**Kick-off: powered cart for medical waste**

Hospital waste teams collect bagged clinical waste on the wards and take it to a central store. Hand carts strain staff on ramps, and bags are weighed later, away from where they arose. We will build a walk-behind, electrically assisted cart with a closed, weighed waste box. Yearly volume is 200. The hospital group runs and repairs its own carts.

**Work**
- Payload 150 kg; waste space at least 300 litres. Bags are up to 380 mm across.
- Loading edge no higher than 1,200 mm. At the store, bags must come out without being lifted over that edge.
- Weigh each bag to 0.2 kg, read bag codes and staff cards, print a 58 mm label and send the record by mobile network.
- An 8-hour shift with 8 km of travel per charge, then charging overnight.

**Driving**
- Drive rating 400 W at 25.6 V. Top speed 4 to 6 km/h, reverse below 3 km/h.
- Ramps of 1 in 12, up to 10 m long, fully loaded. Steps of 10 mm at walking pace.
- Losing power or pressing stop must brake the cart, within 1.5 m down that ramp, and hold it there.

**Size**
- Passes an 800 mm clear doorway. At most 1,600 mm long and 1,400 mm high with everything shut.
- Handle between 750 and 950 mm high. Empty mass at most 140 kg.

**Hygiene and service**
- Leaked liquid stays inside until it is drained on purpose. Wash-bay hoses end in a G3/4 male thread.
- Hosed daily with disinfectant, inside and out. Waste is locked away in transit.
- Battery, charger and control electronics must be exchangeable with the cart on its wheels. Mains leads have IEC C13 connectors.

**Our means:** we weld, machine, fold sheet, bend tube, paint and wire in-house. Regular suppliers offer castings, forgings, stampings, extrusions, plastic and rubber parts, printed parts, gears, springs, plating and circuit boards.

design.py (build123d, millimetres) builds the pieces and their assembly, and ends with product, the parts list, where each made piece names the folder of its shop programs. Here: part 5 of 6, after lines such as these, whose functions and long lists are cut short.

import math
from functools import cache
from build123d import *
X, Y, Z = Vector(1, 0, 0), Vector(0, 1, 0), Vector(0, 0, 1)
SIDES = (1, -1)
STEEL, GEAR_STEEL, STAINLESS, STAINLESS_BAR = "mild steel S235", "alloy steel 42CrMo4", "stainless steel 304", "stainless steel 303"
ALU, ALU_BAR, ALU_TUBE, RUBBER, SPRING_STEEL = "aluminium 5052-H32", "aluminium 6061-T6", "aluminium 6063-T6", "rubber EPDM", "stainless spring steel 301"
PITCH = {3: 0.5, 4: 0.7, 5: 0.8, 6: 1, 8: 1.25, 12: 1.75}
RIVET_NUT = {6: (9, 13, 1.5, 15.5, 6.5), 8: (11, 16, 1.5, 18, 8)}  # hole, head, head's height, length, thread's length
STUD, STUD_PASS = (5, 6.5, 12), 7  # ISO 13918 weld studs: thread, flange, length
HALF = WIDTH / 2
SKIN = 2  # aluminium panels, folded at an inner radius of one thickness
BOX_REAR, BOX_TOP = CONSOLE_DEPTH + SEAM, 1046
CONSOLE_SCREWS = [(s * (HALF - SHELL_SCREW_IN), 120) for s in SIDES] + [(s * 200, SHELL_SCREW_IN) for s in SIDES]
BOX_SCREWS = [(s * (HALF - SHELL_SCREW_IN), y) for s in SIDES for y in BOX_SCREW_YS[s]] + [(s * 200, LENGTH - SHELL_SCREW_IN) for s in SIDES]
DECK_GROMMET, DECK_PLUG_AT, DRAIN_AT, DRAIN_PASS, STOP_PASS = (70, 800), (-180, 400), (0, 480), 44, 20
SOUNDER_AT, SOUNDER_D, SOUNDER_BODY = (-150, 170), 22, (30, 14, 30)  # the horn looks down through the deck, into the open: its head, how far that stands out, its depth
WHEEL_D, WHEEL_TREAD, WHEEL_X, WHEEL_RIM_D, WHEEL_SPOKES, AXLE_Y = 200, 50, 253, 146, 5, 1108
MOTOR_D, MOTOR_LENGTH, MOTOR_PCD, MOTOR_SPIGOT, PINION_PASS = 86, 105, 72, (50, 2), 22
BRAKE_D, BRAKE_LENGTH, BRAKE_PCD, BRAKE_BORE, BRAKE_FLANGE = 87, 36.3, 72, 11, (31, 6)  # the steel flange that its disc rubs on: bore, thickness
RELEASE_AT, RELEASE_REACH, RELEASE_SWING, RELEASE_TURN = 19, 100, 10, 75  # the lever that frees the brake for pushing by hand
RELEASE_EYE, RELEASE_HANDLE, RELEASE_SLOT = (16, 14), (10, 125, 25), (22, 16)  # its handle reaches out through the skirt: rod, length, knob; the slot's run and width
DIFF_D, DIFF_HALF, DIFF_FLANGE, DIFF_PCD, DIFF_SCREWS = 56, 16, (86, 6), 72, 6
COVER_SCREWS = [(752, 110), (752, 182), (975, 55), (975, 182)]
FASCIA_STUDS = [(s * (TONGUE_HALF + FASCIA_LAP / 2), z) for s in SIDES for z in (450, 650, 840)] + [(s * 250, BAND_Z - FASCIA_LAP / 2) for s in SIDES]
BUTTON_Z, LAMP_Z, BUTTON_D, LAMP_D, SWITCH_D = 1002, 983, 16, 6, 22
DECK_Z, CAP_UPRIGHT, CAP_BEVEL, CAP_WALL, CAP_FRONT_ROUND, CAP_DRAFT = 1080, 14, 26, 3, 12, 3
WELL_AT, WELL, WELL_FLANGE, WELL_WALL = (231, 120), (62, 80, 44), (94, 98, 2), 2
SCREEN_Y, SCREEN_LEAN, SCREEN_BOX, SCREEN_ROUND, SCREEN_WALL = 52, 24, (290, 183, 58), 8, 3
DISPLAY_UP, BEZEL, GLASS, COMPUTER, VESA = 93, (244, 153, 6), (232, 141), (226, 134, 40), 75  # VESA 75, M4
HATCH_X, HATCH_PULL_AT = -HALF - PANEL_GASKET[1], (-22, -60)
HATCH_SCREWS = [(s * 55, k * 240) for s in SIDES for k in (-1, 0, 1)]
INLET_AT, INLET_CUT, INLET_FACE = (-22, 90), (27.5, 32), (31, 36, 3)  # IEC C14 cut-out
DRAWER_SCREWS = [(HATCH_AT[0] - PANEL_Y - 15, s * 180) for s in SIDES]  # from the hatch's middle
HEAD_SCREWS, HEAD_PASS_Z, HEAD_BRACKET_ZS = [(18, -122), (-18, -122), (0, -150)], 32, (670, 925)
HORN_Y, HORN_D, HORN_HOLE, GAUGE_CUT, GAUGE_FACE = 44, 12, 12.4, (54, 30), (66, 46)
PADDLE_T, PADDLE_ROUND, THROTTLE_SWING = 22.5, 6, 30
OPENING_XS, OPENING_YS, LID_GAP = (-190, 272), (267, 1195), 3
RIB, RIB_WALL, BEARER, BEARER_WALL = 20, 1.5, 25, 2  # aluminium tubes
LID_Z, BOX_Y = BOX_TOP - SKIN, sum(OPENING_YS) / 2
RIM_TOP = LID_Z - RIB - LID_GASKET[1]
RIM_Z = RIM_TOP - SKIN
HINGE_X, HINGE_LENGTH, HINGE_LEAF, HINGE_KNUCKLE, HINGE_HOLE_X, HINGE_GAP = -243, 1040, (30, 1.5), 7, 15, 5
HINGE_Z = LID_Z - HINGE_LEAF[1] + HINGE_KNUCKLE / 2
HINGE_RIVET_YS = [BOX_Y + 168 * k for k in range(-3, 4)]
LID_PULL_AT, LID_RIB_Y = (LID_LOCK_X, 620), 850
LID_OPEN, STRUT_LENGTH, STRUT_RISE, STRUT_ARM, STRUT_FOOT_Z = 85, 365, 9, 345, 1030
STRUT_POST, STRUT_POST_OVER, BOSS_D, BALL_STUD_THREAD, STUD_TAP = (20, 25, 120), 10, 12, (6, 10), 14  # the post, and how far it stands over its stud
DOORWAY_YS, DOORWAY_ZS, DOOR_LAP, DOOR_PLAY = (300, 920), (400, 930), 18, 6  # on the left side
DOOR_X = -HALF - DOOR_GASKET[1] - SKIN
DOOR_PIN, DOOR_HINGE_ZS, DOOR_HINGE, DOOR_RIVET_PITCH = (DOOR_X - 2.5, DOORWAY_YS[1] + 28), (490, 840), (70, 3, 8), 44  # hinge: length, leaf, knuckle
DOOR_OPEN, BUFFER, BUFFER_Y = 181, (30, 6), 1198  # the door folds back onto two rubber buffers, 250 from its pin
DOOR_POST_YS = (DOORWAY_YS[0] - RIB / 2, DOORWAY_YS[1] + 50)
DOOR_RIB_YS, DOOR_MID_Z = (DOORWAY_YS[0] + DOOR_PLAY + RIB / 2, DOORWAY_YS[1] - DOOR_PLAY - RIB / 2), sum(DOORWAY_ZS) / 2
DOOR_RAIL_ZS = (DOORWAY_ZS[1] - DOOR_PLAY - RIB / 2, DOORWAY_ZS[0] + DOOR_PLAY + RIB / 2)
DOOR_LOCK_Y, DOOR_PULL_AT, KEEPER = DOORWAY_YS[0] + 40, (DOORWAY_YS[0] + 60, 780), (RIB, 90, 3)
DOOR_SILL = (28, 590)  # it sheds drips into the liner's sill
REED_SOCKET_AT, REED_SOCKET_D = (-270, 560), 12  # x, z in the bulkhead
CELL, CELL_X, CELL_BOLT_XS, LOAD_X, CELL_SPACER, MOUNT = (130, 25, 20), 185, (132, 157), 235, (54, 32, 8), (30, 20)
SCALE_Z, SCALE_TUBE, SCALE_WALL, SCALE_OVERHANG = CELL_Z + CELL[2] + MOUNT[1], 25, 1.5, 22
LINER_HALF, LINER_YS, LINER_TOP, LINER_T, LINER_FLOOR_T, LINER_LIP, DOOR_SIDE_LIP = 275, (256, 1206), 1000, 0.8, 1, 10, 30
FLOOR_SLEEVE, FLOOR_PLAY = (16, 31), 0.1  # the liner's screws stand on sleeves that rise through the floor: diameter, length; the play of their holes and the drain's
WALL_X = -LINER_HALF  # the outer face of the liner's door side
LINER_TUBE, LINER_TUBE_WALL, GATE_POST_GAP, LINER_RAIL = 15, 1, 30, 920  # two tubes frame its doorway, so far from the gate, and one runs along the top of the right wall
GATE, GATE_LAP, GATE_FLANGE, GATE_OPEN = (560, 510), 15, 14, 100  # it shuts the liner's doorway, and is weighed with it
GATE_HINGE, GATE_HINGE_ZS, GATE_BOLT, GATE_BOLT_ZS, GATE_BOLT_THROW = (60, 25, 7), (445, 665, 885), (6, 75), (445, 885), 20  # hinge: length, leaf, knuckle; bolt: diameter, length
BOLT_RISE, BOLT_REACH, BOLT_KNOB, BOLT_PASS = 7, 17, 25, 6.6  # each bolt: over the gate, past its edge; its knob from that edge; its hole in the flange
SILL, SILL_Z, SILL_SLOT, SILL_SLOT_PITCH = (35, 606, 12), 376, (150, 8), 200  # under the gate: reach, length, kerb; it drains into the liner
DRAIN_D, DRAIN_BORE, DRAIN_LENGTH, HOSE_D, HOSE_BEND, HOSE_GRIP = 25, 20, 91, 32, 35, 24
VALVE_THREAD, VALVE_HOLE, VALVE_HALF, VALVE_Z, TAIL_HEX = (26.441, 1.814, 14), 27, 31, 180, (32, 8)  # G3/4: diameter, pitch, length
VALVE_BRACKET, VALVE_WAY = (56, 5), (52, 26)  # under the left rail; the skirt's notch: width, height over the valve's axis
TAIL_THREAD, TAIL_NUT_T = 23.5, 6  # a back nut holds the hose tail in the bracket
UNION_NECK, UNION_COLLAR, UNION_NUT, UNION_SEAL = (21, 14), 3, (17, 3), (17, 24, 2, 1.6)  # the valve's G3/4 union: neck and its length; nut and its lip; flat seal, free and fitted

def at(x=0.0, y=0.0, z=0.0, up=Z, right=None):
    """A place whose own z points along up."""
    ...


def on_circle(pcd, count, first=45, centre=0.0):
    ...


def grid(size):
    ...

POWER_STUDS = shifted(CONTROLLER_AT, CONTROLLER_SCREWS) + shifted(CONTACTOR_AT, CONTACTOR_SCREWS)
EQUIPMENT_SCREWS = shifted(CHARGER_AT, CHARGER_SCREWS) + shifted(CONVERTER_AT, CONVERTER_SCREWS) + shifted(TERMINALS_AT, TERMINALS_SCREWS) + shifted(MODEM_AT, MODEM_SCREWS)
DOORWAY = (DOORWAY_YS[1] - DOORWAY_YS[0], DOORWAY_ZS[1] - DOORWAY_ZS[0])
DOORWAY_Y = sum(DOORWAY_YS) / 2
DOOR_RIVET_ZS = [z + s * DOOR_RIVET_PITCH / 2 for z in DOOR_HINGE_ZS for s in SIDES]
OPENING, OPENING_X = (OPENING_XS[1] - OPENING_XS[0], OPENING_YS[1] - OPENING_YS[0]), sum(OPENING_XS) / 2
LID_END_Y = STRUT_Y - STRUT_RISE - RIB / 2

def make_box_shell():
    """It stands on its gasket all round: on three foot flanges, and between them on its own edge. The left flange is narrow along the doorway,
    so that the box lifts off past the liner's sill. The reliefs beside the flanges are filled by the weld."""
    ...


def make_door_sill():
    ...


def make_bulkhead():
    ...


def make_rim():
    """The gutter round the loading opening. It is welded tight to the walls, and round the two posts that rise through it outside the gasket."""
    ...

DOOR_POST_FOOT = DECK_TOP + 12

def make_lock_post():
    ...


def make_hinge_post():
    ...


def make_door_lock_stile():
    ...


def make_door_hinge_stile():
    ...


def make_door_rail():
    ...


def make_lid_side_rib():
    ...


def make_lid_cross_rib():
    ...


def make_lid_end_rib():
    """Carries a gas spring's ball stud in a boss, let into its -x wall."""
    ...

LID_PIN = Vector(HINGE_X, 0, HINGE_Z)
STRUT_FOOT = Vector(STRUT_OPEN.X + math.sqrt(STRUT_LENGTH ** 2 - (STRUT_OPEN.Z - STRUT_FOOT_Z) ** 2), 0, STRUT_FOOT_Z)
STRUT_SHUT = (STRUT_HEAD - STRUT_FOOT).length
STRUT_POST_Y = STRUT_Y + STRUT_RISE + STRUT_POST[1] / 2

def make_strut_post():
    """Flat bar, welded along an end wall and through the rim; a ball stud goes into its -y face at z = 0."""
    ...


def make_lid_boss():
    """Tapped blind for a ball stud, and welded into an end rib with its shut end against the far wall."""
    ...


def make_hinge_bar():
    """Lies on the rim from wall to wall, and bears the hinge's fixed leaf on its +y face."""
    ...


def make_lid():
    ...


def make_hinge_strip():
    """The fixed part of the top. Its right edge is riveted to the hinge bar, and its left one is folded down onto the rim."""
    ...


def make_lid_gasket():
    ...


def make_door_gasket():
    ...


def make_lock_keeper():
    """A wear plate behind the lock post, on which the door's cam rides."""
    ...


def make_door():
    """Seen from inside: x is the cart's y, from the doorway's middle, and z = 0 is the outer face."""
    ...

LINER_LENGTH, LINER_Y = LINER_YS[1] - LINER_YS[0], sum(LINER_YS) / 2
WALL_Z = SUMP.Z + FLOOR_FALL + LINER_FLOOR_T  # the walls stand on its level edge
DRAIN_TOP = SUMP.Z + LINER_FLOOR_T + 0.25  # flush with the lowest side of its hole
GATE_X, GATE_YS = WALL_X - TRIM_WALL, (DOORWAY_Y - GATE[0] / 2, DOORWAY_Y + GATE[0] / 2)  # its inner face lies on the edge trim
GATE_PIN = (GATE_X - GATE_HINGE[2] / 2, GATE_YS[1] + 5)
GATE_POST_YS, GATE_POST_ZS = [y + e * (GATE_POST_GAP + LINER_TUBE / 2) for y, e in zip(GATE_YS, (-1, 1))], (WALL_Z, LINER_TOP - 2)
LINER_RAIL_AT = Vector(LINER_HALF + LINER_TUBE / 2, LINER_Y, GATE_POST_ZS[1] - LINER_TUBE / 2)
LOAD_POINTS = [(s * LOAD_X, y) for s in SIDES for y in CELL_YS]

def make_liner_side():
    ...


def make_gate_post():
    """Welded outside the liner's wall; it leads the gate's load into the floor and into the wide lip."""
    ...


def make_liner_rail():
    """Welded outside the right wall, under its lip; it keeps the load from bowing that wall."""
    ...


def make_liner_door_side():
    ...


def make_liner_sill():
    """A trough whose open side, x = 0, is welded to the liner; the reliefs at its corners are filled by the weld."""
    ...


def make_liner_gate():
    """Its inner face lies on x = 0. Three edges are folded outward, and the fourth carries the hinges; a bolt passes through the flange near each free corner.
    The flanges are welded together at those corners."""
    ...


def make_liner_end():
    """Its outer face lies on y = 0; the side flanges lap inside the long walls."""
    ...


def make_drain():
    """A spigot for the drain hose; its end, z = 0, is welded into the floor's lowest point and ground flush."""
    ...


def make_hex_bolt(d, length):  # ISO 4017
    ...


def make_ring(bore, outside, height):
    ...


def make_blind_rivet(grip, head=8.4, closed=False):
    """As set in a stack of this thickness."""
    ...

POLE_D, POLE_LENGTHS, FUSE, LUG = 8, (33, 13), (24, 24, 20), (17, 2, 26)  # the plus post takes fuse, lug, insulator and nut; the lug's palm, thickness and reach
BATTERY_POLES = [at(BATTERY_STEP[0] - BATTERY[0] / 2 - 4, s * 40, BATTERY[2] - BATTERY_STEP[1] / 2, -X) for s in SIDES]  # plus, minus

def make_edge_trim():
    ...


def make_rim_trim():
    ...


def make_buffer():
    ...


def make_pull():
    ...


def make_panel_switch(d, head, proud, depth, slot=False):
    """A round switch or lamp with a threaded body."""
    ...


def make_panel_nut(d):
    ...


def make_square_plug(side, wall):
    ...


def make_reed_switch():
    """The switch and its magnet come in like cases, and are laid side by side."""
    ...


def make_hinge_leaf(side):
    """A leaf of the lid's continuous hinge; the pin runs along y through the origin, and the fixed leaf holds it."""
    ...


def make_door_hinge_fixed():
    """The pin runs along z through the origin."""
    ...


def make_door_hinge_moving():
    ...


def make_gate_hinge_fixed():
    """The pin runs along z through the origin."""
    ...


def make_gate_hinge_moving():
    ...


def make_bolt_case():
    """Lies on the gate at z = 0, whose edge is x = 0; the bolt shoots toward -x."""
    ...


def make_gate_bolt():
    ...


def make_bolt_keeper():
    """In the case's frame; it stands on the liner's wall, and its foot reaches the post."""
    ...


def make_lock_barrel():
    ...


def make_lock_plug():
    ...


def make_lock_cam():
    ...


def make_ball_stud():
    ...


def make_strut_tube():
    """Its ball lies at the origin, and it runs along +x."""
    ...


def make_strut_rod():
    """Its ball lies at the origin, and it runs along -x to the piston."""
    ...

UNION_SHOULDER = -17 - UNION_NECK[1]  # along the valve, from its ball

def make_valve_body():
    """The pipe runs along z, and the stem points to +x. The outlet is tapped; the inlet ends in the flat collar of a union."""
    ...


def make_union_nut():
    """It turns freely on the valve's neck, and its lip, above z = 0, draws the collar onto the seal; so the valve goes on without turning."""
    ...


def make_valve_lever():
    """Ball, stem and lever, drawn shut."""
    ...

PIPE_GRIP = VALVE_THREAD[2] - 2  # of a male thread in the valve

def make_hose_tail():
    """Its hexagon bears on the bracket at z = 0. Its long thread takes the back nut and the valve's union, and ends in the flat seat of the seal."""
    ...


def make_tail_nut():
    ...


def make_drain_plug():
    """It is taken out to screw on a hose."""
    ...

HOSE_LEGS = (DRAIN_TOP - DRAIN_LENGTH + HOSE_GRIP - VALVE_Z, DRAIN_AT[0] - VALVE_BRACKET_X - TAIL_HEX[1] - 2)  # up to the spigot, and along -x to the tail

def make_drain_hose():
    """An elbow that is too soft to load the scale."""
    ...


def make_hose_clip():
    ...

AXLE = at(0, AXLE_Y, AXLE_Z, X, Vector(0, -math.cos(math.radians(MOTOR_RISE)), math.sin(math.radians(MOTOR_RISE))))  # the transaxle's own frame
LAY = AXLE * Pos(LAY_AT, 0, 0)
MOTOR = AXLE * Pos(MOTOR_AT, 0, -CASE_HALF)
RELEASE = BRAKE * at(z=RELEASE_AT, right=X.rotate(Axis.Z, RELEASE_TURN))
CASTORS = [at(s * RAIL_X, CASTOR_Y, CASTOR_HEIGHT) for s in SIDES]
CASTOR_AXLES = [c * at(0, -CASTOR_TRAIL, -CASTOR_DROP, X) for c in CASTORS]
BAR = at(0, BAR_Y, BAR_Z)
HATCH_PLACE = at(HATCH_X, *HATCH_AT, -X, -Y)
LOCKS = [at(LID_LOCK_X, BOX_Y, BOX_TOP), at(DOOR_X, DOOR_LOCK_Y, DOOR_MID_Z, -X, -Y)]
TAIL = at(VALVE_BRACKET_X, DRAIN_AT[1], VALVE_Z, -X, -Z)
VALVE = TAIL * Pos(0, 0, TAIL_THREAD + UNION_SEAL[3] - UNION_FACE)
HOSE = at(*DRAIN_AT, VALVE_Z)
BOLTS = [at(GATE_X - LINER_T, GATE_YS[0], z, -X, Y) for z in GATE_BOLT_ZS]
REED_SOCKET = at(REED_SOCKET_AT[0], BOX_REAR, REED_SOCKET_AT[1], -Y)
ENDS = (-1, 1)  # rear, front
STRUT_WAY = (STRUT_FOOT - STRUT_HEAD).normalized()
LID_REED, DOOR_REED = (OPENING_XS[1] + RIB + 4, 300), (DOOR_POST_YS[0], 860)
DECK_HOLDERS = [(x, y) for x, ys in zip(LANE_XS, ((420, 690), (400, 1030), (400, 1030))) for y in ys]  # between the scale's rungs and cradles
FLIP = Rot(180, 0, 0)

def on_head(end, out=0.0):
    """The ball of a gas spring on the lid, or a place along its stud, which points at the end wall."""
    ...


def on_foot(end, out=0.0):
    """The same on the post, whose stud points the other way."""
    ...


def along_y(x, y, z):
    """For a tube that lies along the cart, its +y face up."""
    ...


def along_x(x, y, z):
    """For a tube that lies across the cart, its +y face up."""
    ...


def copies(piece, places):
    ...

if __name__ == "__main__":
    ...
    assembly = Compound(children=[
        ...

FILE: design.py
        at(-WALL_X, LINER_Y, WALL_Z, Z, -X) * make_liner_side(),  # Liner side-1
        at(WALL_X, LINER_Y, WALL_Z) * make_liner_door_side(),  # Liner door side-1
        *copies(make_gate_post(), [at(WALL_X - LINER_TUBE / 2, y, sum(GATE_POST_ZS) / 2) for y in GATE_POST_YS]),  # Gate post
        at(*LINER_RAIL_AT, Y) * make_liner_rail(),  # Liner rail-1
        *copies(make_square_plug(LINER_TUBE, LINER_TUBE_WALL), [at(WALL_X - LINER_TUBE / 2, y, z, Z * e) for y in GATE_POST_YS for e, z in zip(ENDS, GATE_POST_ZS)] + [at(*(LINER_RAIL_AT + Y * e * LINER_RAIL / 2), Y * e) for e in ENDS]),  # Liner plug
        at(WALL_X, DOORWAY_Y, DOOR_MID_Z, X) * make_edge_trim(),  # Edge trim-1
        at(WALL_X, DOORWAY_Y, SILL_Z) * make_liner_sill(),  # Liner sill-1
        at(GATE_X, DOORWAY_Y, DOOR_MID_Z) * make_liner_gate(),  # Liner gate-1
        *copies(make_gate_hinge_fixed(), [at(*GATE_PIN, z) for z in GATE_HINGE_ZS]),  # Gate hinge fixed leaf
        *copies(make_gate_hinge_moving(), [at(*GATE_PIN, z) for z in GATE_HINGE_ZS]),  # Gate hinge moving leaf
        *copies(make_bolt_case(), BOLTS),  # Bolt case
        *copies(make_gate_bolt(), BOLTS),  # Gate bolt
        *copies(make_bolt_keeper(), BOLTS),  # Bolt keeper
        *copies(make_liner_end(), [at(0, y, WALL_Z, Z, X * -e) for e, y in zip(ENDS, LINER_YS)]),  # Liner end

        *copies(make_ring(8.7, 14, 1), [at(x, y, SCALE_Z + FLOOR_SLEEVE[1]) for x, y in LOAD_POINTS]),  # Liner seal washer
        *copies(make_hex_bolt(8, 40), [at(x, y, SCALE_Z + FLOOR_SLEEVE[1] + 1) for x, y in LOAD_POINTS]),  # Liner screw
        at(*DRAIN_AT, DRAIN_TOP) * make_drain(),  # Drain-1
        VALVE * make_valve_body(),  # Drain valve-1
        VALVE * make_valve_lever(),  # Valve lever-1
        VALVE * at(z=UNION_SHOULDER) * make_union_nut(),  # Union nut-1
        TAIL * at(z=TAIL_THREAD) * make_ring(*UNION_SEAL[:3]),  # Union seal-1
        TAIL * make_hose_tail(),  # Hose tail-1
        TAIL * at(z=VALVE_BRACKET[1]) * make_tail_nut(),  # Tail nut-1
        VALVE * at(z=VALVE_HALF) * make_drain_plug(),  # Drain plug-1
        HOSE * make_drain_hose(),  # Drain hose-1
        *copies(make_hose_clip(), [HOSE * at(z=HOSE_LEGS[0] - HOSE_GRIP / 2), HOSE * at(HOSE_GRIP / 2 - HOSE_LEGS[1], up=X, right=-Z)]),  # Hose clip

        at() * make_box_shell(),  # Box shell-1
        at() * make_bulkhead(),  # Bulkhead-1
        at(z=RIM_Z) * make_rim(),  # Rim-1
        at(OPENING_X, BOX_Y, RIM_Z) * make_rim_trim(),  # Rim trim-1
        at(SKIN - HALF + DOOR_SILL[0] / 2, DOORWAY_Y, DOORWAY_ZS[0] - SKIN) * make_door_sill(),  # Door sill-1
        REED_SOCKET * make_panel_switch(REED_SOCKET_D, 16, 1.5, 18),  # Reed socket-1
        REED_SOCKET * at(z=-SKIN, up=-Z) * make_panel_nut(REED_SOCKET_D),  # Socket nut-1
        at(SKIN + RIB / 2 - HALF, DOOR_POST_YS[0], (RIM_Z + DOOR_POST_FOOT) / 2) * make_lock_post(),  # Lock post-1
        along_x(SKIN + RIB - HALF, DOOR_POST_YS[0], DOOR_MID_Z) * make_lock_keeper(),  # Lock keeper-1
        at(SKIN + RIB / 2 - HALF, DOOR_POST_YS[1], (RIM_Z + DOOR_POST_FOOT) / 2) * make_hinge_post(),  # Hinge post-1
        *copies(make_strut_post(), [at(STRUT_FOOT.X, BOX_Y + e * STRUT_POST_Y, STRUT_FOOT.Z, Z, X * e) for e in ENDS]),  # Strut post
        along_y(HINGE_X - HINGE_HOLE_X, BOX_Y, RIM_TOP + BEARER / 2) * make_hinge_bar(),  # Hinge bar-1
        at(OPENING_X, BOX_Y, RIM_TOP) * make_lid_gasket(),  # Lid gasket-1
        at(z=LID_Z) * make_hinge_strip(),  # Hinge strip-1
        at(HINGE_X, BOX_Y, HINGE_Z) * make_hinge_leaf(-1),  # Lid hinge fixed leaf-1
        at(HINGE_X, BOX_Y, HINGE_Z) * make_hinge_leaf(1),  # Lid hinge moving leaf-1
        *copies(make_blind_rivet(SKIN + HINGE_LEAF[1]), [at(HINGE_X + HINGE_HOLE_X, y, BOX_TOP) for y in HINGE_RIVET_YS]),  # Lid rivet
        *copies(make_blind_rivet(SKIN + HINGE_LEAF[1] + BEARER_WALL), [at(HINGE_X - HINGE_HOLE_X, y, BOX_TOP) for y in HINGE_RIVET_YS]),  # Strip rivet
        at(z=LID_Z) * make_lid(),  # Lid-1
        *copies(make_lid_side_rib(), [along_y(OPENING_X + s * (OPENING[0] + RIB) / 2, BOX_Y, LID_Z - RIB / 2) for s in SIDES]),  # Lid side rib
        *copies(make_lid_end_rib(), [at(OPENING_X, BOX_Y + e * LID_END_Y, LID_Z - RIB / 2, X, Y * -e) for e in ENDS]),  # Lid end rib
        *copies(make_square_plug(RIB, RIB_WALL), [at(OPENING_X + s * (OPENING[0] / 2 + RIB), BOX_Y + e * LID_END_Y, LID_Z - RIB / 2, X * s) for e in ENDS for s in SIDES]),  # Lid plug
        along_x(OPENING_X, LID_RIB_Y, LID_Z - RIB / 2) * make_lid_cross_rib(),  # Lid cross rib-1
        *copies(make_lid_boss(), [on_head(e, -STRUT_RISE) * FLIP for e in ENDS]),  # Lid boss
        *copies(make_ball_stud(), [on(e, -STRUT_RISE) for on in (on_head, on_foot) for e in ENDS]),  # Ball stud
        *copies(make_strut_tube(), [on_head(e) for e in ENDS]),  # Gas spring tube
        *copies(make_strut_rod(), [on_foot(e) for e in ENDS]),  # Gas spring rod
        *copies(make_lock_barrel(), LOCKS),  # Lock barrel
        *copies(make_lock_plug(), LOCKS),  # Lock plug
        *copies(make_lock_cam(), LOCKS),  # Lock cam
        *copies(make_panel_nut(19), [p * at(z=-SKIN, up=-Z) for p in LOCKS]),  # Lock nut
        *copies(make_pull(), [at(*LID_PULL_AT, BOX_TOP), at(DOOR_X, *DOOR_PULL_AT, -X), HATCH_PLACE * at(*HATCH_PULL_AT, SKIN)]),  # Pull
        *copies(make_reed_switch(), [at(*LID_REED, RIM_Z, -Z, Y), at(SKIN + RIB - HALF, *DOOR_REED, X, Z)]),  # Reed switch
        *copies(make_reed_switch(), [at(OPENING_XS[1] + RIB, LID_REED[1], LID_Z - RIB / 2, X), at(DOOR_X + SKIN + RIB, DOOR_RIB_YS[0], DOOR_REED[1], X, Z)]),  # Switch magnet

        at(DOOR_X, DOORWAY_Y, DOOR_MID_Z, X) * make_door(),  # Door-1
        at(-HALF, DOORWAY_Y, DOOR_MID_Z, -X) * make_door_gasket(),  # Door gasket-1
        at(DOOR_X + SKIN + RIB / 2, DOOR_RIB_YS[0], DOOR_MID_Z) * make_door_lock_stile(),  # Door lock stile-1
        at(DOOR_X + SKIN + RIB / 2, DOOR_RIB_YS[1], DOOR_MID_Z) * make_door_hinge_stile(),  # Door hinge stile-1
        *copies(make_door_rail(), [along_y(DOOR_X + SKIN + RIB / 2, DOORWAY_Y, z) for z in DOOR_RAIL_ZS]),  # Door rail
        *copies(make_buffer(), [at(-HALF, BUFFER_Y, z, -X) for z in DOOR_RAIL_ZS]),  # Door buffer
        *copies(make_square_plug(RIB, RIB_WALL), [at(DOOR_X + SKIN + RIB / 2, y, DOOR_MID_Z + s * (DOORWAY[1] / 2 - DOOR_PLAY), Z * s) for y in DOOR_RIB_YS for s in SIDES]),  # Door plug
        *copies(make_door_hinge_fixed(), [at(*DOOR_PIN, z) for z in DOOR_HINGE_ZS]),  # Door hinge fixed leaf
        *copies(make_door_hinge_moving(), [at(*DOOR_PIN, z) for z in DOOR_HINGE_ZS]),  # Door hinge moving leaf
        *copies(make_blind_rivet(DOOR_HINGE[1] + SKIN + RIB_WALL), [at(x - DOOR_HINGE[1], y, z, -X) for x, y in ((DOOR_X, DOOR_RIB_YS[1]), (-HALF, DOOR_POST_YS[1])) for z in DOOR_RIVET_ZS]),  # Door rivet
    ])

    WHITE, DARK, GREY, BLACK = "#f2f2f0 paint", "#38383a paint", "#b4b5b6 paint", "#161616 plastic"

    def made(material, finish, *names, **more):
        return {name: {"folder": name.lower().replace(" ", "_"), "material": material, "finish": finish, **more} for name in names}

    def standard(what, *names, **more):
        return {name: {"bought": what, **more} for name in names}

    def unit(what, material, finish, grams, *threads, **more):
        return {"bought": what, "material": material, "finish": finish, "grams": grams, **({"threads": list(threads)} if threads else {}), **more}

    def thread(male, d, z0, z1, x=0.0, y=0.0, pitch=None):
        return {"male": male, "d": d, "pitch": pitch or PITCH[d], "from": [x, y, z0], "to": [x, y, z1]}

    def pole_thread(pole, length):
        return thread(True, POLE_D, 0, 0) | {"from": pole.position, "to": (pole * Pos(0, 0, length)).position}

    def rivet_nut(d):
        hole, head, height, length, threaded = RIVET_NUT[d]
        return unit(f"blind rivet nut M{d}, flat head, sheet 0.5-3, steel", "zinc steel", "zinc steel", 0.08 * d * d, thread(False, d, height - length + threaded, height - length))

    def flange_nut(d, height):
        return unit(f"serrated flange nut M{d}, class 8, zinc plated, DIN 6923", "zinc steel", "zinc steel", 0.015 * d ** 3, thread(False, d, 0, height))

    def panel_switch(what, d, finish, grams):
        return unit(what, "PA6", finish, grams, thread(True, d, 0, -12, pitch=1 if d > 8 else 0.75))

    def panel_nut(d):
        return unit(f"panel nut M{d} x {1 if d > 8 else 0.75}", "brass", "nickel", 0.2 * d, thread(False, d, 0, 3, pitch=1 if d > 8 else 0.75))

    def each(name, count, first=1):
        return [f"{name}-{k}" for k in range(first, first + count)]

    def one(*names):
        return [f"{name}-1" for name in names]

    def nth(k, *names):
        return [f"{name}-{k}" for name in names]

    def joined(how, host, guests):
        return [[guest, host, how] for guest in guests]

    def put(names, way=Z, travel=40):
        return {"put": [names] if isinstance(names, str) else names, "from": way, "travel": travel}

    def group(name, *steps):
        return {"group": name, "steps": list(steps)}

    def earthed(stud, k, way):
        return [put(name, way) for name in [stud] + nth(k, "Earth washer", "Earth nut")]

    def hinge(name, on, place, axis, **more):
        return {"name": name, "type": "hinge", "on": on, "moves": name, "at": place, "axis": axis, **more}

    def bolts_at(travel):
        return {bolt: travel for bolt, k in GATE_BOLTS}

    CASTOR_UNIT = "swivel castor, top plate 115 x 100, 150 x 48 polyurethane, double ball race, 200 kg"
    WHEEL_UNIT = "polyurethane drive wheel 200 x 50, keyed bore 20, cast aluminium centre, 300 kg"
    MOTOR_UNIT = "brushless motor 24 V 400 W, 3000 rpm, 1.27 N m, with Hall sensors and 17-tooth pinion shaft"
    BRAKE_UNIT = "spring-applied brake 3 N m, 24 V 20 W, bore 11, 87 x 36.3, with steel friction flange, self-returning hand release and its microswitch"  # 69 N m at the differential
    DIFF_UNIT = "bevel planetary differential gearbox 80 N m, flange 86, hexagon 13 outputs"
    STRUT_UNIT = "gas spring 80 N with inner end stop, tube 15, rod 6, 365 between balls, 150 stroke, M6 ball studs"
    LOCK_UNIT = "cam lock 19 x 30, ramped cam 50 with polyamide face, keyed alike"
    SCREEN_UNIT = "panel computer 10.1 inch, touch, 12 V 15 W, 4 USB and RS-232, VESA 75"
    PRINTER_UNIT = "panel label printer 58 mm, 12 V 2 A"
    GAUGE_UNIT = "battery gauge 24 V, snap-in"
    LID_HINGE_UNIT, DOOR_HINGE_UNIT = "piano hinge 60 x 1.5, stainless, cut to 1040 and drilled with the lid", "offset torque hinge 70 x 85 x 3, 1 N m, stainless"
    VALVE_UNIT = "ball valve G3/4, female outlet, flat-faced union nut at the inlet, lever, DN 20, stainless"
    GATE_HINGE_UNIT, BOLT_UNIT = "weld-on hinge 60 x 55 x 1.5, with a stop at 100 degrees, stainless", "weld-on barrel bolt 6 x 75, with friction spring, stainless"

    pieces = {
        **made(STEEL, GREY, "Rail", "Rear member", "Front member", "Scale member", "Pan member", "Crush sleeve", "Castor pad", "Axle plate", "Upright", "Handle beam", "Plate guide", "Bar stand", "Head bracket", "Screen plate",
               "Check pin", "Valve bracket", "Drawer stop"),
        **made(ALU, GREY, "Deck", "Skirt", "Front skirt", "Belly pan", "Battery tunnel", "Battery cover", "Splash plate", "Power plate"),
        **made(ALU, "aluminium", "Equipment plate"),
        **made(ALU, WHITE, "Console shell", "Hatch", "Screen bezel", "Box shell", "Bulkhead", "Rim", "Door", "Door sill"),
        **made(ALU, DARK, "Fascia", "Lid", "Hinge strip"),
        **made(ALU_TUBE, WHITE, "Lock post", "Hinge post", "Hinge bar", "Door lock stile", "Door hinge stile", "Door rail"),
        **made(ALU_TUBE, DARK, "Lid side rib", "Lid end rib", "Lid cross rib"),
        **made(ALU_BAR, WHITE, "Strut post"), **made(ALU_BAR, DARK, "Lid boss"),
        **made(RUBBER, "black rubber", "Side bumper", "End bumper", "Bumper corner", "Grip"),
        **made("foam", "black rubber", "Lid gasket", "Door gasket", "Battery pad", "Cap gasket", "Hatch gasket", "Seam seal", "Cable entry", "Foot gasket", "Pin seal"),
        **made(ALU_BAR, "aluminium", "Gear case", "Gear case cover", "Axle tube"),
        **made(GEAR_STEEL, "blackened steel", "Layshaft", "First gear", "Final gear", "Half shaft"),
        **made("ABS", "#f2f2f0 plastic", "Console cap", "Screen housing"),
        **made("ABS", "#38383a plastic", "Throttle head"),
        **made("PA12", "#222223 paint", "Switch recess", "Scanner well"),
        **made("PA12", "#e01b1b paint", "Right paddle", "Left paddle"),
        **made(STEEL, WHITE, "Bar arm", "Bar post"),
        **made(STAINLESS_BAR, "stainless steel", "Bar spindle", "Anchor pin"),
        **made(SPRING_STEEL, "stainless steel", "Centring spring"),
        **made(STEEL, "zinc steel", "Cell spacer", "Screen clamp"),
        **made(STAINLESS, "stainless steel", "Scale rail", "Scale sleeve", "Scale rung", "Liner floor", "Liner side", "Liner door side", "Liner end", "Drain", "Lock keeper",
               "Liner gate", "Liner sill", "Check eye", "Floor gore", "Rear cradle", "Middle cradle", "Front cradle", "Gate post", "Liner rail", "Axle shim"),
        **made("FR4", "green", "Control board", "Throttle board"),

        "Castor plate": unit(CASTOR_UNIT, "steel", "#4a4a4c paint", 520),
        "Castor fork": unit(CASTOR_UNIT, "steel", "#4a4a4c paint", 700),
        "Castor axle": unit(CASTOR_UNIT, "zinc steel", "zinc steel", 60),
        "Castor wheel": unit(CASTOR_UNIT, "aluminium", "#8e8f90 paint", 560),
        "Castor tyre": unit(CASTOR_UNIT, "polyurethane", "black rubber", 310),
        "Drive wheel": unit(WHEEL_UNIT, "aluminium A356", "#3c3c3e paint", 850),
        "Drive tyre": unit(WHEEL_UNIT, "polyurethane", "black rubber", 820),
        "Motor housing": unit(MOTOR_UNIT, "aluminium", "black paint", 750, *[thread(False, 5, 0, -11, x, y) for x, y in on_circle(MOTOR_PCD, 4)], *[thread(False, 4, -MOTOR_LENGTH, 11 - MOTOR_LENGTH, x, y) for x, y in on_circle(BRAKE_PCD, 3, 90)]),
        "Motor stator": unit(MOTOR_UNIT, "electrical steel and copper", "copper", 1450),
        "Motor rotor": unit(MOTOR_UNIT, "hardened steel", "steel", 780),
        "Brake flange": unit(BRAKE_UNIT, "steel", "steel", 240),
        "Brake body": unit(BRAKE_UNIT, "steel", "zinc steel", 820),
        "Brake disc": unit(BRAKE_UNIT, "steel hub, aluminium disc with linings", "black", 80),
        "Brake lever": unit(BRAKE_UNIT, "steel", "zinc steel", 55, thread(False, 8, RELEASE_EYE[1] / 2, -RELEASE_EYE[1] / 2, RELEASE_REACH)),
        "Brake switch": unit(BRAKE_UNIT, "PA6", BLACK, 8),
        "Release handle": unit("lever handle 10 x 125 with ball knob 25, M8", "zinc steel", "#c0281e plastic", 90, thread(True, 8, 0, 2 - RELEASE_EYE[1])),
        "Differential case": unit(DIFF_UNIT, "hardened steel", "steel", 620),
        "Side gear": unit(DIFF_UNIT, "hardened steel", "blackened steel", 55),
        **standard("BEARING 6001", "Layshaft bearing inner", "Layshaft bearing outer"),
        **standard("BEARING 6005", "Differential bearing inner", "Differential bearing outer"),
        **standard("BEARING 6004", "Axle bearing inner", "Axle bearing outer"),
        "Shaft seal": unit("rotary shaft seal 20 x 35 x 7, type A, nbr", "rubber NBR", "black rubber", 10),
        "Axle circlip": unit("bore circlip DIN 472 42 x 1.75, groove 44.5 x 1.85", "spring steel", "blackened steel", 5.4, flexible=True),
        "Layshaft key": unit("parallel key DIN6885 A 5 x 5 x 10, steel C45", "steel C45", "steel", 1.8),
        "Wheel key": unit("parallel key DIN6885 A 6 x 6 x 25, steel C45", "steel C45", "steel", 6.7),

        "Battery": unit("LiFePO4 battery pack 25.6 V 30 Ah, 60 A, with protection board and thermistor, M8 front posts, recessed grip", "ABS", "#1f4f9c plastic", 6600, *map(pole_thread, BATTERY_POLES, POLE_LENGTHS)),
        "Motor controller": unit("brushless traction controller 24 V 60 A, with key-switch input, precharge, weld check, coil and brake drivers and two inhibit inputs", "aluminium", "#46566a paint", 620),
        "Contactor": unit("DC contactor 24 V coil, 80 A", "PA6", BLACK, 210),
        "Main fuse": unit("battery terminal fuse 50 A 58 V, for an M8 post", "PA6", "#b02020 plastic", 35),
        "Cable lug": unit("crimp cable lug 10 mm2, M8", "copper", "tin", 7),
        "Fuse lug": unit("crimp cable lug 10 mm2, M10", "copper", "tin", 7),
        "Pole insulator": unit("insulating shoulder washer M8, 20 x 2, sleeve 10.2 x 4, glass-epoxy G11", "FR4", "#c9b458 plastic", 1.2),
        "Fuse nut": unit("flange nut M8, smooth, class 8, zinc plated, DIN 6923", "zinc steel", "zinc steel", 7.9, thread(False, POLE_D, 0, 8)),
        "Charger": unit("sealed LiFePO4 charger 100-240 V AC to 29.2 V 6 A, fused, with drive inhibit", "aluminium", "aluminium", 1100),
        "Converter": unit("isolated DC converter 24 V to 12 V 6 A", "aluminium", "aluminium", 260),
        "Terminal strip": unit("fused terminal strip, 8 ways, 10 A, for 6 mm2", "PA6", BLACK, 72),
        "Modem": unit("4G modem 12 V 3 W with SMA aerial socket", "ABS", "#55585c plastic", 110),
        "Aerial": unit("self-adhesive 4G dipole aerial 100 x 20 x 3, with 1.5 m of RG174 and SMA plug", "ABS", BLACK, 25),
        "Charging inlet": unit("IEC appliance inlet C14, 10 A, with fuse, seal and insulating boot, snap-in for 2 mm, 4.8 mm tabs", "PA6", BLACK, 22),
        "Inlet cap": unit("tethered splash cap for a C14 inlet, IP54", "silicone", "black rubber", 5),
        "Panel computer": unit(SCREEN_UNIT, "aluminium", WHITE, 1050, *[thread(False, 4, -COMPUTER[2], 9 - COMPUTER[2], u, v) for u, v in grid((VESA, VESA))]),
        "Touchscreen": unit(SCREEN_UNIT, "glass", "#5d8b9b plastic", 80),
        "Printer": unit(PRINTER_UNIT, "ABS", BLACK, 320),
        "Tear bar": unit(PRINTER_UNIT, "stainless steel 304", "white", 6),
        "Scanner": unit("cordless pistol-grip 2D code scanner", "ABS", "#242424 plastic", 210),
        "Scanner base": unit("inductive charging pad and radio receiver of the scanner, USB 5 V 0.5 A", "ABS", "#242424 plastic", 35),
        "Card reader": unit("RFID card reader 13.56 MHz, 5 V, snap-in", "ABS", "#242424 plastic", 110),
        "Battery gauge": unit(GAUGE_UNIT, "ABS", "#77787a plastic", 25),
        "Gauge glass": unit(GAUGE_UNIT, "glass", "#3d3f42 plastic", 6),
        "Key switch": panel_switch("panel key switch 22 mm, 2 positions, maintained, 1 NO, 5 A", SWITCH_D, BLACK, 55),
        "Stop switch": panel_switch("latching stop push button 22 mm, 2 NC, 5 A", SWITCH_D, BLACK, 45),
        "Start button": panel_switch("lit panel push button 16 mm, 1 NO", BUTTON_D, "white plastic", 14),
        "Horn button": panel_switch("panel push button 12 mm, 1 NO", HORN_D, "#c9d6cc plastic", 6),
        "Status lamp": panel_switch("pilot lamp 6 mm, LED 5 V", LAMP_D, "#9a9a9a plastic", 3),
        "Sounder": panel_switch("panel piezo sounder 22 mm, 12 V 30 mA, 95 dB at 1 m, IP67, with its seal", SOUNDER_D, BLACK, 25),
        "Reed socket": panel_switch("sealed panel socket M12, 4 poles, keyed", REED_SOCKET_D, "nickel", 14),
        "Switch nut": panel_nut(SWITCH_D), "Button nut": panel_nut(BUTTON_D), "Horn nut": panel_nut(HORN_D), "Lamp nut": panel_nut(LAMP_D), "Lock nut": panel_nut(19), "Socket nut": panel_nut(REED_SOCKET_D),
        "Sounder nut": panel_nut(SOUNDER_D),
        "Load cell": unit("bending beam load cell 100 kg, 2 mV/V, 1 kilohm, IP67", "alloy steel", "nickel", 420, thread(False, 8, CELL[2], 0, LOAD_X)),
        "Rubber mount": unit("rubber buffer mount 30 x 20 M8, stud and tapped hole", "steel and rubber", "black", 44, thread(True, 8, 0, -16), thread(False, 8, MOUNT[1], MOUNT[1] - 9)),
        "Reed switch": unit("self-adhesive reed switch 32 x 14, 1 NO, 0.5 A, makes at 25 mm", "ABS", "white plastic", 8),
        "Switch magnet": unit("self-adhesive cased magnet 32 x 14", "ABS", "white plastic", 12),
        **standard("MAGNET 12x6", "Throttle magnet"),
        "Cable holder": unit("self-adhesive cable tie base 28 x 28, with its tie", "PA6", BLACK, 4),
        "Edge trim": unit("self-gripping edge trim for 0.5 to 1.5 sheet, 2 m", "PVC", BLACK, 100, flexible=True),
        "Rim trim": unit("self-gripping edge trim with a 30 mm drip lip, for 2 mm sheet, 2.6 m", "PVC", BLACK, 310, flexible=True),
        "Door buffer": unit("self-adhesive rubber foot 30 x 6", "rubber", "black rubber", 6),
        "Grommet": unit("open rubber grommet, hole 25, bore 19, flange 29, for 2 mm sheet", "rubber", "black rubber", 3, flexible=True),
        "Deck plug": unit("closed EPDM grommet, hole 25, flange 29, for 2 mm sheet", RUBBER, "black rubber", 3, flexible=True),
        "Drain boot": unit("silicone bellows grommet, hole 44, for 25 tube and 2 mm sheet", "silicone", "black rubber", 9, flexible=True),

        "Lid hinge fixed leaf": unit(LID_HINGE_UNIT, STAINLESS, "stainless steel", 560),
        "Lid hinge moving leaf": unit(LID_HINGE_UNIT, STAINLESS, "stainless steel", 460),
        "Door hinge fixed leaf": unit(DOOR_HINGE_UNIT, STAINLESS, "stainless steel", 80),
        "Door hinge moving leaf": unit(DOOR_HINGE_UNIT, STAINLESS, "stainless steel", 95),
        "Gate hinge fixed leaf": unit(GATE_HINGE_UNIT, STAINLESS, "stainless steel", 29),
        "Gate hinge moving leaf": unit(GATE_HINGE_UNIT, STAINLESS, "stainless steel", 25),
        "Bolt case": unit(BOLT_UNIT, STAINLESS, "stainless steel", 55),
        "Gate bolt": unit(BOLT_UNIT, STAINLESS, "stainless steel", 24),
        "Bolt keeper": unit("weld-on keeper for a 6 mm barrel bolt, stainless", STAINLESS, "stainless steel", 27),
        "Ball stud": unit(STRUT_UNIT, "zinc steel", "zinc steel", 6, thread(True, BALL_STUD_THREAD[0], 0, -BALL_STUD_THREAD[1])),
        "Gas spring tube": unit(STRUT_UNIT, STEEL, "black paint", 100),
        "Gas spring rod": unit(STRUT_UNIT, "steel C35", "chrome", 48),
        "Lock barrel": unit(LOCK_UNIT, "zinc die-cast", "chrome", 27, thread(True, 19, 0, -20, pitch=1)),
        "Lock plug": unit(LOCK_UNIT, "zinc die-cast", "chrome", 22),
        "Lock cam": unit(LOCK_UNIT, "zinc steel", "zinc steel", 29),
        "Pull": unit("recessed pull 112 x 44, snap-in for 2 mm", "ABS", "#242424 plastic", 22),
        "Drain valve": unit(VALVE_UNIT, "stainless steel 316", "stainless steel", 240, thread(False, VALVE_THREAD[0], VALVE_HALF, VALVE_HALF - VALVE_THREAD[2], pitch=VALVE_THREAD[1])),
        "Union nut": unit(VALVE_UNIT, "stainless steel 316", "stainless steel", 50, thread(False, VALVE_THREAD[0], UNION_NUT[1] - UNION_NUT[0], 0, pitch=VALVE_THREAD[1])),
        "Union seal": unit("flat seal 24 x 17 x 2 for a G3/4 union, EPDM", RUBBER, "black rubber", 0.5),
        "Valve lever": unit(VALVE_UNIT, "stainless steel 316", "blue", 90),
        "Hose tail": unit("bulkhead hose tail G3/4 male x 25, flat face, stainless", "stainless steel 316", "stainless steel", 115, thread(True, VALVE_THREAD[0], 0, TAIL_THREAD, pitch=VALVE_THREAD[1])),
        "Tail nut": unit("back nut G3/4, stainless", "stainless steel 316", "stainless steel", 16, thread(False, VALVE_THREAD[0], 0, TAIL_NUT_T, pitch=VALVE_THREAD[1])),
        "Drain plug": unit("hexagon plug G3/4 with seal", "PP", BLACK, 11, thread(True, VALVE_THREAD[0], 0, -PIPE_GRIP, pitch=VALVE_THREAD[1])),
        "Drain hose": unit("silicone elbow hose 25 x 32, 90 degrees, cut to length", "silicone", "#2f5fa8 rubber", 100),
        "Hose clip": unit("worm-drive hose clip 25-40 x 9, stainless", STAINLESS, "stainless steel", 16),
        **{name: unit(f"ribbed plug for {side} x {side} x 1.5 tube", "LDPE", BLACK, 0.2 * side) for name, side in (("Scale plug", SCALE_TUBE), ("Lid plug", RIB), ("Door plug", RIB))},
        "Liner plug": unit("ribbed plug for 15 x 15 x 1 tube", "LDPE", BLACK, 1.5),
        "Body washer": unit("heavy washer M5, 5.3 x 15 x 2, DIN 7349", "zinc steel", "zinc steel", 2.4),
        "Wheel washer": unit("heavy washer M12, 13 x 30 x 6, DIN 7349", "zinc steel", "zinc steel", 27),
        "Wheel spacer": unit("steel spacer sleeve 20.1 x 26 x 22", "steel C45", "zinc steel", 37),
        "Spring spacer": unit("nylon spacer sleeve 18.3 x 25 x 13", "PA6", "white plastic", 3.4),
        "Gear spacer": unit("shim ring 15 x 21 x 2, DIN 988", "steel", "steel", 2.6),

        **standard("ISO4762 M4x10", "Computer screw"), **standard("ISO4762 M4x50", "Brake screw"), **standard("ISO4762 M5x12", "Head screw"), **standard("ISO4762 M5x8", "Drawer stop screw"),
        **standard("ISO4762 M5x16", "Motor screw"), **standard("ISO4762 M5x20", "Case screw"), **standard("ISO4762 M6x16", "Final gear screw"),
        **standard("ISO4762 M6x20", "Bar screw", "Axle screw"), **standard("ISO4762 M6x80", "Cell screw"),
        **standard("ISO7380 M3x6", "Board screw"), **standard("ISO7380 M4x8", "Equipment screw"), **standard("ISO7380 M4x10", "Hatch screw"), **standard("ISO7380 M5x8", "Cover screw", "Plate screw"),
        **standard("ISO7380 M5x16", "Body screw", "Screen screw"), **standard("ISO7380 M6x20", "Pan screw"),
        **{name: {"bought": what, "material": STAINLESS, "finish": "stainless steel"} for name, what in (("Liner screw", "ISO4017 M8x40"), ("Foot spacer", "ISO7089 M10"), ("Paddle weight", "ISO2338 10x20"))},
        **standard("ISO4017 M6x20", "Axle tube bolt"), **standard("ISO4017 M8x20", "Castor bolt"), **standard("ISO4017 M8x60", "Overload stop"),
        **standard("TAPPING 3.5x9.5", "Bumper screw"),
        **standard("ISO4032 M8", "Stop lock nut"), **standard("ISO7040 M12", "Wheel nut"), **standard("ISO7089 M4", "Bumper washer"), **standard("ISO7089 M5", "Earth washer", "Head washer"),
        **standard("ISO2338 5x14", "Case dowel"), **standard("ISO2338 5x100", "Tie pin"), **standard("DIN6799 4", "Anchor clip"),
        **standard("CLINCH M4", "Equipment nut", "Hatch nut"), **standard("CLINCH M5", "Console foot nut", "Box foot nut", "Cover nut", "Screen nut", "Plate nut", "Drawer stop nut"),
        **standard("STANDOFF M3x10", "Board standoff"), **standard("INSERT M5x8", "Head insert"),
        "Castor nut": flange_nut(8, 8), "Pole nut": flange_nut(8, 8), "Cell nut": flange_nut(6, 6), "Fascia nut": flange_nut(5, 5), "Recess nut": flange_nut(5, 5), "Earth nut": flange_nut(5, 5), "Power nut": flange_nut(5, 5),
        "Pan rivet nut": rivet_nut(6), "Stop rivet nut": rivet_nut(8),
        **{name: unit("weld stud M5 x 12, ISO 13918 PT, aluminium AlMg3", ALU, "aluminium", 0.6, thread(True, STUD[0], 1.5, STUD[2])) for name in ("Shell stud", "Fascia stud", "Earth stud", "Power stud")},
        "Frame stud": unit("weld stud M5 x 12, ISO 13918 PT, coppered steel", STEEL, "copper", 1.8, thread(True, STUD[0], 1.5, STUD[2])),
        **{name: unit(f"blind rivet 4 x {length}, dome head, aluminium, ISO 15977", "aluminium AlMg3.5", finish, 0.7, set=True)
           for name, length, finish in (("Lid rivet", 8, DARK), ("Strip rivet", 10, DARK))},
        **{name: unit("closed-end blind rivet 4 x 9.5, large flange 12, stainless A2", STAINLESS, "stainless steel", 2, set=True) for name in ("Deck rivet", "Skirt rivet")},
        "Door rivet": unit("blind rivet 4 x 12, dome head, stainless A2, ISO 15983", STAINLESS, "stainless steel", 1.7, set=True),
        "Liner seal washer": unit("bonded seal M8, stainless", STAINLESS, "stainless steel", 0.8),
    }

    HANDS = (("right", 1, X), ("left", 2, -X))
    STRUTS = (("rear", 1, -1), ("front", 2, 1))
    GATE_BOLTS = (("lower bolt", 1), ("upper bolt", 2))
    MEMBERS = one("Rear member", "Scale member") + each("Pan member", 2) + one("Front member")
    LID_RIBS = each("Lid side rib", 2) + each("Lid end rib", 2) + one("Lid cross rib")
    DOOR_RIBS = one("Door lock stile", "Door hinge stile") + each("Door rail", 2)
    LINER_WALLS = one("Liner side", "Liner door side") + each("Liner end", 2)
    CRADLES, GATE_HINGES = one("Rear cradle", "Middle cradle", "Front cradle"), len(GATE_HINGE_ZS)
    SHELL_HATCH_NUTS, PLATE_HATCH_NUTS = each("Hatch nut", len(HATCH_SCREWS)), each("Hatch nut", len(DRAWER_SCREWS), len(HATCH_SCREWS) + 1)
    MAINS_HOLDER = f"Cable holder-{len(DECK_HOLDERS) + 1}"

    bodies = {"frame": [], "differential": one("Differential case", "Final gear") + each("Final gear screw", DIFF_SCREWS) + each("Differential bearing inner", 2),
              "layshaft": one("Layshaft", "Layshaft key", "First gear", "Gear spacer") + each("Layshaft bearing inner", 2), "rotor": one("Motor rotor", "Brake disc"),
              "throttle": one("Right paddle", "Left paddle", "Tie pin", "Throttle magnet") + each("Paddle weight", 2),
              "lid": one("Lid", "Lid hinge moving leaf", "Lock barrel", "Lock nut", "Pull", "Switch magnet") + LID_RIBS + each("Lid rivet", len(HINGE_RIVET_YS)) + each("Lid boss", 2) + each("Ball stud", 2) + each("Lid plug", 4),
              "door": one("Door") + nth(2, "Lock barrel", "Lock nut", "Pull", "Switch magnet") + DOOR_RIBS + each("Door hinge moving leaf", 2) + each("Door rivet", 4) + each("Door plug", 4),
              "lid lock": nth(1, "Lock plug", "Lock cam"), "door lock": nth(2, "Lock plug", "Lock cam"), "drain valve": one("Valve lever"), "brake release": one("Brake lever", "Release handle"), "scanner": one("Scanner"),
              "gate": one("Liner gate") + each("Bolt case", 2) + each("Gate hinge moving leaf", GATE_HINGES), **{bolt: nth(k, "Gate bolt") for bolt, k in GATE_BOLTS}, "inlet cap": one("Inlet cap")}

    joints = [
        hinge("differential", "frame", AXLE.position, X), hinge("layshaft", "frame", LAY.position, X), hinge("rotor", "frame", MOTOR.position, X),
        hinge("throttle", "frame", BAR.position, X, range=[-THROTTLE_SWING, THROTTLE_SWING]),
        hinge("lid", "frame", LID_PIN + Y * BOX_Y, -Y, range=[0, LID_OPEN], after={"lid lock": 90}, holds_by=["Gas spring tube-1", "Gas spring rod-1"]),
        hinge("door", "frame", [*DOOR_PIN, DOOR_MID_Z], -Z, range=[0, DOOR_OPEN], after={"door lock": 90}, holds_by=["Door hinge fixed leaf-1", "Door hinge moving leaf-1"]),
        hinge("gate", "frame", [*GATE_PIN, DOOR_MID_Z], -Z, range=[0, GATE_OPEN], after={"door lock": 90, "door": DOOR_OPEN, **bolts_at(GATE_BOLT_THROW)}, holds_by="hand"),
        *[{"name": bolt, "type": "slide", "on": "gate", "moves": bolt, "at": (BOLTS[k - 1] * Pos(0, 0, BOLT_RISE)).position, "axis": Y, "range": [0, GATE_BOLT_THROW], "holds_by": nth(k, "Bolt case", "Gate bolt")}
          for bolt, k in GATE_BOLTS],
        hinge("lid lock", "lid", LOCKS[0].position, Z, range=[0, 90], holds_by=["Lock barrel-1", "Lock plug-1"]),
        hinge("door lock", "door", LOCKS[1].position, -X, range=[0, 90], holds_by=["Lock barrel-2", "Lock plug-2"]),
        hinge("drain valve", "frame", VALVE.position, Z, range=[0, 90], holds_by=["Drain valve-1", "Valve lever-1"]),
        hinge("brake release", "frame", RELEASE.position, RELEASE.y_axis.direction, range=[-RELEASE_SWING, 0], holds_by=["Brake body-1", "Brake lever-1"]),
        {"name": "scanner", "type": "slide", "on": "frame", "moves": "scanner", "at": [*WELL_AT, DECK_Z], "axis": Z, "range": [0, 120], "loose": True},
        {"name": "inlet cap", "type": "slide", "on": "frame", "moves": "inlet cap", "at": (HATCH_PLACE * at(*INLET_AT, SKIN)).position, "axis": -X, "range": [0, 20], "loose": True},
    ]
    for hand, k, out in HANDS:
        bodies[f"{hand} wheel"] = nth(k, "Half shaft", "Side gear", "Axle bearing inner", "Wheel spacer", "Wheel key", "Drive wheel", "Drive tyre", "Wheel washer", "Wheel nut")
        bodies[f"{hand} swivel"] = nth(k, "Castor fork", "Castor axle")
        bodies[f"{hand} castor wheel"] = nth(k, "Castor wheel", "Castor tyre")
        joints += [hinge(f"{hand} wheel", "frame", AXLE.position + out * WHEEL_X, X), hinge(f"{hand} swivel", "frame", CASTORS[k - 1].position, Z), hinge(f"{hand} castor wheel", f"{hand} swivel", CASTOR_AXLES[k - 1].position, X)]
    for end, k, e in STRUTS:
        foot = on_foot(e).position
        bodies[f"{end} strut rod"], bodies[f"{end} strut tube"] = nth(k, "Gas spring rod"), nth(k, "Gas spring tube")
        joints += [hinge(f"{end} strut rod", "frame", foot, Y), {"name": f"{end} strut tube", "type": "slide", "on": f"{end} strut rod", "moves": f"{end} strut tube", "at": foot, "axis": -STRUT_WAY, "range": [0, STRUT_LENGTH - STRUT_SHUT]}]

    joins = [
        # MIG welds of the frame and of the console's uprights
        *joined("weld", "Rail-1", MEMBERS + nth(1, "Castor pad", "Axle plate")), *joined("weld", "Rail-2", MEMBERS + nth(2, "Castor pad", "Axle plate")),
        *[join for post in each("Upright", 2) for join in joined("weld", post, one("Rear member", "Handle beam", "Head bracket", "Screen plate") + each("Plate guide", 2))], *joined("weld", "Handle beam-1", each("Bar stand", 2)),
        *[[f"Crush sleeve-{k + 1}", ("Scale member-1", "Front member-1")[k // 2 % 2], "weld"] for k in range(8)],
        ["Check pin-1", "Scale member-1", "weld"], ["Check pin-2", "Front member-1", "weld"], ["Valve bracket-1", "Rail-2", "weld"], ["Drawer stop-1", "Plate guide-1", "weld"],
        # TIG welds of the box, lid, door, liner, belly pan and handlebar
        *joined("weld", "Box shell-1", one("Bulkhead", "Rim", "Lock post", "Hinge post", "Door sill") + ["Strut post-2"]), *joined("weld", "Rim-1", one("Bulkhead", "Hinge bar") + each("Strut post", 2)), ["Strut post-1", "Bulkhead-1", "weld"],
        *joined("weld", "Lid-1", LID_RIBS), *joined("weld", "Door-1", DOOR_RIBS), *[[f"Lid boss-{k}", f"Lid end rib-{k}", "weld"] for k in (1, 2)],
        *[join for k in (1, 2) for join in joined("weld", f"Scale rail-{k}", each("Scale rung", 2) + CRADLES + each("Scale sleeve", 2, 2 * k - 1))],
        *joined("weld", "Liner floor-1", LINER_WALLS[:2] + ["Liner end-2"] + one("Drain", "Floor gore") + CRADLES + each("Scale sleeve", 4)), *joined("weld", "Floor gore-1", one("Liner end", "Drain", "Scale sleeve") + ["Scale sleeve-3"]),
        *[join for end in each("Liner end", 2) for join in joined("weld", end, LINER_WALLS[:2])], *joined("weld", "Belly pan-1", one("Battery tunnel") + each("Splash plate", 4)),
        *[[f"Bar post-{k}", f"Bar arm-{k}", "weld"] for k in (1, 2)],
        ["Check eye-1", "Scale rung-1", "weld"], ["Check eye-2", "Scale rung-2", "weld"], ["Liner rail-1", "Liner side-1", "weld"],
        *joined("weld", "Liner door side-1", one("Liner sill") + each("Gate post", 2) + each("Bolt keeper", 2) + each("Gate hinge fixed leaf", GATE_HINGES)),
        *joined("weld", "Gate post-1", each("Bolt keeper", 2)), *joined("weld", "Gate post-2", each("Gate hinge fixed leaf", GATE_HINGES)),
        *joined("weld", "Liner gate-1", each("Bolt case", 2) + each("Gate hinge moving leaf", GATE_HINGES)),
        # Studs, welded by capacitor discharge
        *[["Console shell-1", stud, "weld"] for stud in each("Shell stud", len(FASCIA_STUDS))], *joined("weld", "Fascia-1", each("Fascia stud", 2)), *joined("weld", "Power plate-1", each("Power stud", len(POWER_STUDS))),
        *[[stud, host, "weld"] for stud, host in zip(each("Earth stud", 3) + one("Frame stud"), one("Equipment plate", "Hatch", "Console shell") + ["Upright-2"])],
        *joined("press", "Console shell-1", each("Console foot nut", len(CONSOLE_SCREWS)) + SHELL_HATCH_NUTS), *joined("press", "Box shell-1", each("Box foot nut", len(BOX_SCREWS))),
        *joined("press", "Belly pan-1", each("Plate nut", 4)), *joined("press", "Skirt-1", each("Cover nut", len(COVER_SCREWS))),
        *joined("press", "Equipment plate-1", each("Equipment nut", len(EQUIPMENT_SCREWS)) + each("Board standoff", 4) + PLATE_HATCH_NUTS + one("Drawer stop nut")),
        *joined("press", "Screen plate-1", each("Screen nut", 4)), *joined("press", "Throttle head-1", each("Head insert", len(HEAD_SCREWS))),
        *[[f"Pan rivet nut-{k + 1}", f"Pan member-{k % 2 + 1}", "crimp"] for k in range(4)], *[[f"Stop rivet nut-{k + 1}", f"Rail-{k // 2 + 1}", "crimp"] for k in range(4)],
        *[[f"Door rivet-{k + 1}", f"Door hinge moving leaf-{k // 2 + 1}", "stake"] for k in range(4)],
        # Transaxle. Shaft seats are k5 and the axle tubes' H7 with retaining compound; these, the seals and the dowels are drawn at their nominal size
        *joined("press", "Gear case-1", each("Case dowel", 2) + nth(2, "Differential bearing outer")), *joined("press", "Gear case cover-1", nth(1, "Differential bearing outer")),
        *joined("press", "Layshaft-1", one("First gear", "Layshaft key") + each("Layshaft bearing inner", 2)), *joined("press", "Differential case-1", each("Differential bearing inner", 2)),
        *[[f"{a}-{k}", f"{b}-{k}", "press"] for k in (1, 2) for a, b in (("Shaft seal", "Axle tube"), ("Axle bearing outer", "Axle tube"), ("Axle bearing inner", "Half shaft"), ("Wheel key", "Half shaft"))],
        # Tube plugs; their ribs are drawn as fitted, and are 0.5 larger when free
        *[[f"{plug}-{k + 1}", tubes[k // 2], "press"] for plug, tubes in (("Scale plug", each("Scale rail", 2)), ("Lid plug", each("Lid end rib", 2)), ("Door plug", DOOR_RIBS), ("Liner plug", each("Gate post", 2))) for k in range(4)],
        *joined("press", "Liner rail-1", each("Liner plug", 2, 5)),
        # Panel units. Pulls and locks are also bedded in sealant
        *[[f"{a}-1", f"{b}-1", "snap"] for a, b in (("Printer", "Fascia"), ("Card reader", "Console cap"), ("Charging inlet", "Hatch"), ("Battery gauge", "Throttle head"), ("Pull", "Lid"))], ["Pull-2", "Door-1", "snap"], ["Pull-3", "Hatch-1", "snap"],
        *joined("clamp", "Drain hose-1", each("Hose clip", 2)),
        # Glued, or self-adhesive
        *[[f"{a}-1", f"{b}-1", "glue"] for a, b in (("Battery pad", "Battery cover"), ("Scanner well", "Console cap"), ("Lid gasket", "Rim"), ("Door gasket", "Box shell"), ("Reed switch", "Rim"), ("Switch magnet", "Lid side rib"),
                                                    ("Tie pin", "Right paddle"), ("Tie pin", "Left paddle"), ("Throttle magnet", "Right paddle"), ("Paddle weight", "Right paddle"), ("Bar spindle", "Bar arm"), ("Lock keeper", "Lock post"),
                                                    ("Cap gasket", "Console cap"), ("Hatch gasket", "Console shell"), ("Cable entry", "Deck"), ("Scanner base", "Scanner well"), ("Aerial", "Console cap"), ("Foot gasket", "Deck"))],
        *joined("glue", "Console shell-1", each("Seam seal", 2)), ["Paddle weight-2", "Left paddle-1", "glue"],
        ["Reed switch-2", "Lock post-1", "glue"], ["Switch magnet-2", "Door lock stile-1", "glue"], *[[f"Grip-{k}", f"Bar arm-{k}", "glue"] for k in (1, 2)],
        *joined("glue", "Box shell-1", each("Door buffer", 2)), *joined("glue", "Deck-1", each("Cable holder", len(DECK_HOLDERS)) + each("Pin seal", 2)), [MAINS_HOLDER, "Equipment plate-1", "glue"],
        *[[f"Bumper corner-{k + 1}", host, "glue"] for k in range(4) for host in (f"Side bumper-{k // 2 + 1}", f"End bumper-{k % 2 + 1}")],
        *[[f"{a}-1", f"{b}-1", "glue"] for a, b in (("Touchscreen", "Panel computer"), ("Gauge glass", "Battery gauge"), ("Tear bar", "Printer"), ("Brake switch", "Brake body"))],
    ]

    LEAN = Vector(0, -math.cos(math.radians(SCREEN_LEAN)), math.sin(math.radians(SCREEN_LEAN)))
    # Every screw of the transaxle, the axle plates and the handlebar gets thread locker; the gear case gets grease, and its faces sealant
    order = [
        # Frame, in its jig
        put("Rail-1"), put(MEMBERS, -X), put("Rail-2", -X), put(each("Crush sleeve", 8), -Z, 50), put(each("Castor pad", 2), -Z), put(each("Axle plate", 2), -Z), put(each("Check pin", 2), -Z, 110), put("Valve bracket-1", -X),
